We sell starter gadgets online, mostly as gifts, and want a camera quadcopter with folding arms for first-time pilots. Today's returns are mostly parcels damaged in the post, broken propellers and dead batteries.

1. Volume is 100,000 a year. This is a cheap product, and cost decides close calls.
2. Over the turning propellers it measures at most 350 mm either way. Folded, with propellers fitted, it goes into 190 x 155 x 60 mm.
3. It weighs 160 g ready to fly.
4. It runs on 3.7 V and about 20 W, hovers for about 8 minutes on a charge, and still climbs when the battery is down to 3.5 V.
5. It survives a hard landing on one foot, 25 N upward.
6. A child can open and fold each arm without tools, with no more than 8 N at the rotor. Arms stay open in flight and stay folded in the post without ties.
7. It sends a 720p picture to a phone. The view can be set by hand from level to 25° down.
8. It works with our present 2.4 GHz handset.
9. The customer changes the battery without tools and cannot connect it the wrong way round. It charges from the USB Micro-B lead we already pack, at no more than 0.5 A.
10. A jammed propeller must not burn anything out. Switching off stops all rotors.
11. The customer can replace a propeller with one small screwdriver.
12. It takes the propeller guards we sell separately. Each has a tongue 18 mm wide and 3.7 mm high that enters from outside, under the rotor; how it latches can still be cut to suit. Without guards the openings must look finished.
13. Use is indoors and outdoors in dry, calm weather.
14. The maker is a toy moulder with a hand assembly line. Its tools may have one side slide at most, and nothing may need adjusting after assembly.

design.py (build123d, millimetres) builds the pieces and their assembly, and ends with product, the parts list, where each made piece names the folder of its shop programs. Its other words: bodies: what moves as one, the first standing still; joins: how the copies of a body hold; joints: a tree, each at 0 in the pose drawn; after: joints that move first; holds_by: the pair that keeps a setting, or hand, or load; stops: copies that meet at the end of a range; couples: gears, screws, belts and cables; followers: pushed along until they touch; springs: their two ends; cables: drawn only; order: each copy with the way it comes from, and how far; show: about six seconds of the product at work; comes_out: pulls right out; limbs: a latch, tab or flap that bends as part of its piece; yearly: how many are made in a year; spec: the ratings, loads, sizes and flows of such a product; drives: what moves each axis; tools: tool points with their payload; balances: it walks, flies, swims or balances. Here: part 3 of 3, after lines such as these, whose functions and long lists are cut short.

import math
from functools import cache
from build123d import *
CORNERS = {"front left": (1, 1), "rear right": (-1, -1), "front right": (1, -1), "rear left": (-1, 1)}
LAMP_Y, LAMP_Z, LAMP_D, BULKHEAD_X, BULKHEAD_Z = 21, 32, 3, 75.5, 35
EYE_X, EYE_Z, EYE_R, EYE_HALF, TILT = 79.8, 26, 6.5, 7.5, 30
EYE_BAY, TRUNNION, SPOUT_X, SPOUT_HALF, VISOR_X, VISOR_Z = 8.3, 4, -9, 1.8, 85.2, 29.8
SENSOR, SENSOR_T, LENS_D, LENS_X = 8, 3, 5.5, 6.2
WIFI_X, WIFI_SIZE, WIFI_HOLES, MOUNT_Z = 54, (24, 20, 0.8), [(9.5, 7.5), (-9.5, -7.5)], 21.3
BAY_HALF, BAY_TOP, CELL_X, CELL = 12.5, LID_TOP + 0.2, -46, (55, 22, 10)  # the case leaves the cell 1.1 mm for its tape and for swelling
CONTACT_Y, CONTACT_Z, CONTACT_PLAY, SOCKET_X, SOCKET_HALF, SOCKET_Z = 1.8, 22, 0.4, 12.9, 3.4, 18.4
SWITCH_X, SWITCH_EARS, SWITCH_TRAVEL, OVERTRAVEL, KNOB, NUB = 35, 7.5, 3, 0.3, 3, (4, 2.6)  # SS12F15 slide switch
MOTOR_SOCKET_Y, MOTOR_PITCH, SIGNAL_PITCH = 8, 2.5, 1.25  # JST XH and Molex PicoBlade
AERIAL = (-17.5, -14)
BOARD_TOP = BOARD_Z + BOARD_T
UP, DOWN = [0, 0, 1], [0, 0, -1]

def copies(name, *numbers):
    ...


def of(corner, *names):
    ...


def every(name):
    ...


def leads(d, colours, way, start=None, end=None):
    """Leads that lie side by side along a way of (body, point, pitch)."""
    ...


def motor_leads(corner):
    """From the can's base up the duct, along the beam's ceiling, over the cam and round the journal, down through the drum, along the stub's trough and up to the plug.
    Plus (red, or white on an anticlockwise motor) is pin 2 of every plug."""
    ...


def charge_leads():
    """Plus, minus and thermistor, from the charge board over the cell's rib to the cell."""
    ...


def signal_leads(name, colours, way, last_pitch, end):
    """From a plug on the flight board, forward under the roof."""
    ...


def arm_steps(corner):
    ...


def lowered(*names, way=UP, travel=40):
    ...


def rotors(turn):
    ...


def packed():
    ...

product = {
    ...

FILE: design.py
    # Supply rails
    #   VBAT   cell, 3.7 V, 5.5 A in hover and 10.3 A at most: the cell's protection circuit, two 20 AWG leads, pack socket, bay connector J1
    #   VSW    VBAT through the 0.75 A resettable fuse F1 and the belly switch (J8), 0.3 A: the regulator, the lamps and the Wi-Fi module
    #   +3V0   regulator U5, 3.0 V, 50 mA: controller U1, gyro and accelerometer U2, receiver U3, barometer U4
    #   VBUS   a USB lead in the pack's rear, 5 V, 0.4 A: the charge board, with three leads to the cell's protection circuit and thermistor
    # Loads
    #   motors front left, rear right, front right, rear left: MOSFETs Q1 to Q4, shunts R17 to R20, sockets J2 to J5, two 26 AWG leads each.
    #     A blocked motor would draw 9 A. U1 reads each shunt in every pulse, holds its motor to 2.5 A, and stops all four after 0.3 s of stall.
    #   lamps left and right: 10 mA each, MOSFET Q5, sockets J6 and J7;  Wi-Fi module: VSW and a serial line, socket J9;  camera: its own lead to the module
    # Stop: the belly switch takes the supply from U1, and the gates' pull-downs shut all four MOSFETs. There are no brakes, encoders or fans.
    "cables": [
        *[lead for c in CORNERS for lead in motor_leads(c)],
        *leads(1.6, ("black", "red"), [("battery", (x, 0, CONTACT_Z), 2 * CONTACT_Y) for x in (CELL_X + CELL[0], SOCKET_X)]), *charge_leads(),
        *[lead for name, s in (("left lamp", 1), ("right lamp", -1)) for lead in signal_leads(
            name, ("black", "red"), [(30, s * 11, 42), (45, s * 19, 39), (59, s * 21, 37), (66, s * LAMP_Y, LAMP_Z + 0.5), (BULKHEAD_X - 5, s * LAMP_Y, LAMP_Z)], 2.5, [1, 0, 0])],
        *signal_leads("switch", ("red", "red"), [(28, -2, 41), (SWITCH_X, 1.5, 35), (SWITCH_X, 1.5, MOUNT_Z + 8)], 3, DOWN),  # the middle and left pins: on with the knob to the left
        *signal_leads("wifi", ("white", "yellow", "red", "black"), [(34, 3, 41), (WIFI_X - 9.5, 3, 32), (WIFI_X - 9.5, 3, MOUNT_Z + 4.3)], SIGNAL_PITCH, DOWN),  # J9 pins 4 to 1: RX, TX, VSW, ground
        *leads(0.8, ("black",), [("camera", (EYE_X - SENSOR_T / 2, 0, EYE_Z), 0), ("camera", (EYE_X + SPOUT_X, 0, EYE_Z), 0), ("body", (69.5, 0, 26.5), 0), ("body", (65, 0, 30.5), 0),
                                 ("body", (62, 0, 29), 0), ("body", (WIFI_X + 8.3, 0, MOUNT_Z + 2.6), 0)], end=DOWN),  # with a loop for the lens's tilt
        *leads(0.6, ("grey",), [("body", (*AERIAL, BOARD_TOP), 0), ("body", (AERIAL[0] + 4, AERIAL[1], BOARD_TOP + 4), 0), ("body", (AERIAL[0] + 28, -16, BOARD_TOP + 5), 0)], UP),
        *leads(0.6, ("grey",), [("body", (WIFI_X + 8, -7, MOUNT_Z + WIFI_SIZE[2]), 0), ("body", (WIFI_X + 5, -7, MOUNT_Z + 14), 0), ("body", (WIFI_X - 11, -7, MOUNT_Z + 18), 0)], UP),  # the Wi-Fi aerial, a quarter wave long
    ],
    "order": [
        *[step for c in CORNERS for step in arm_steps(c)],
        {"group": "camera", "steps": [{"put": ["Camera half-1"]}, lowered("Camera module-1", way=[0, -1, 0], travel=15), lowered("Camera half-2", way=[0, -1, 0], travel=15),
                                      lowered("O-ring-1", way=[0, 1, 0], travel=6), lowered("O-ring-2", way=[0, -1, 0], travel=6)]},
        {"group": "board", "steps": [{"put": ["Flight board-1"]}, lowered(*every("Motor socket"), *copies("Signal socket", 1, 2, 3), "Wi-Fi socket-1", travel=10),
                                     lowered("Bay connector-1", way=DOWN, travel=10)]},
        {"group": "switch", "steps": [{"put": ["Switch body-1", "Switch knob-1"]}, lowered("Switch slider-1", way=DOWN, travel=10)]},
        {"group": "charger", "steps": [{"put": ["Charge board-1"]}, lowered("Charge socket-1", travel=10)]},
        {"group": "pack", "steps": [{"put": ["Battery tray-1"]}, lowered("@charger", travel=20), lowered("Cell-1", "Pack socket-1", travel=20), lowered("Battery lid-1", travel=15)]},
        {"put": ["Lower shell-1"]},
        {"put": copies("Lamp", 1, 2), "path": [[-6, 0, 0], [0, 0, 20]]},
        lowered("@switch"), lowered("Wi-Fi module-1"), lowered(*copies("Mount screw", 1, 2, 3, 4)), lowered("@camera"),
        *[lowered(f"@{c} arm", travel=45) for c in CORNERS],
        lowered(*every("Stub cap")), lowered(*every("Pivot screw")), lowered(*every("Cap screw"), way=DOWN),
        lowered("@board"), lowered(*copies("Board screw", 1, 2, 3, 4)),
        *[{"put": of(c, "Motor plug"), "path": [[6.6 * CORNERS[c][0], 0, 0], [0, 0, 20]]} for c in CORNERS],
        lowered(*copies("Signal plug", 1, 2, 3), "Wi-Fi plug-1", travel=15),
        lowered("Upper shell-1"), lowered(*copies("Shell screw", 1, 2, 3, 4, 5, 6), way=DOWN),
        lowered(*every("Propeller"), travel=20), lowered(*every("Propeller screw"), travel=15), lowered(*every("Rotor cap"), travel=10),
        lowered("@pack", way=[-1, 0, 0], travel=95),
    ],
    "show": [
        {"move": {**rotors(0), "power": SWITCH_TRAVEL}, "seconds": 0.3},
        {"move": packed(), "seconds": 1.2},
        {"move": rotors(0), "seconds": 1.2},
        {"move": {"lens tilt": TILT, "power": 0}, "seconds": 0.6},
        {"light": True, "seconds": 0.2},
        {"move": rotors(360), "seconds": 0.7},
        {"move": rotors(2520), "seconds": 2.5, "steady": True},
    ],
    # The loads are a hard landing on a front or a rear foot, at 15 times the aircraft's weight
    "spec": {"grams": 160, "volts": 3.7, "watts": 20, "run_hours": 0.13, "loads": [{"on": foot, "newtons": 25, "way": UP} for foot in copies("Foot", 1, 2)]},
}
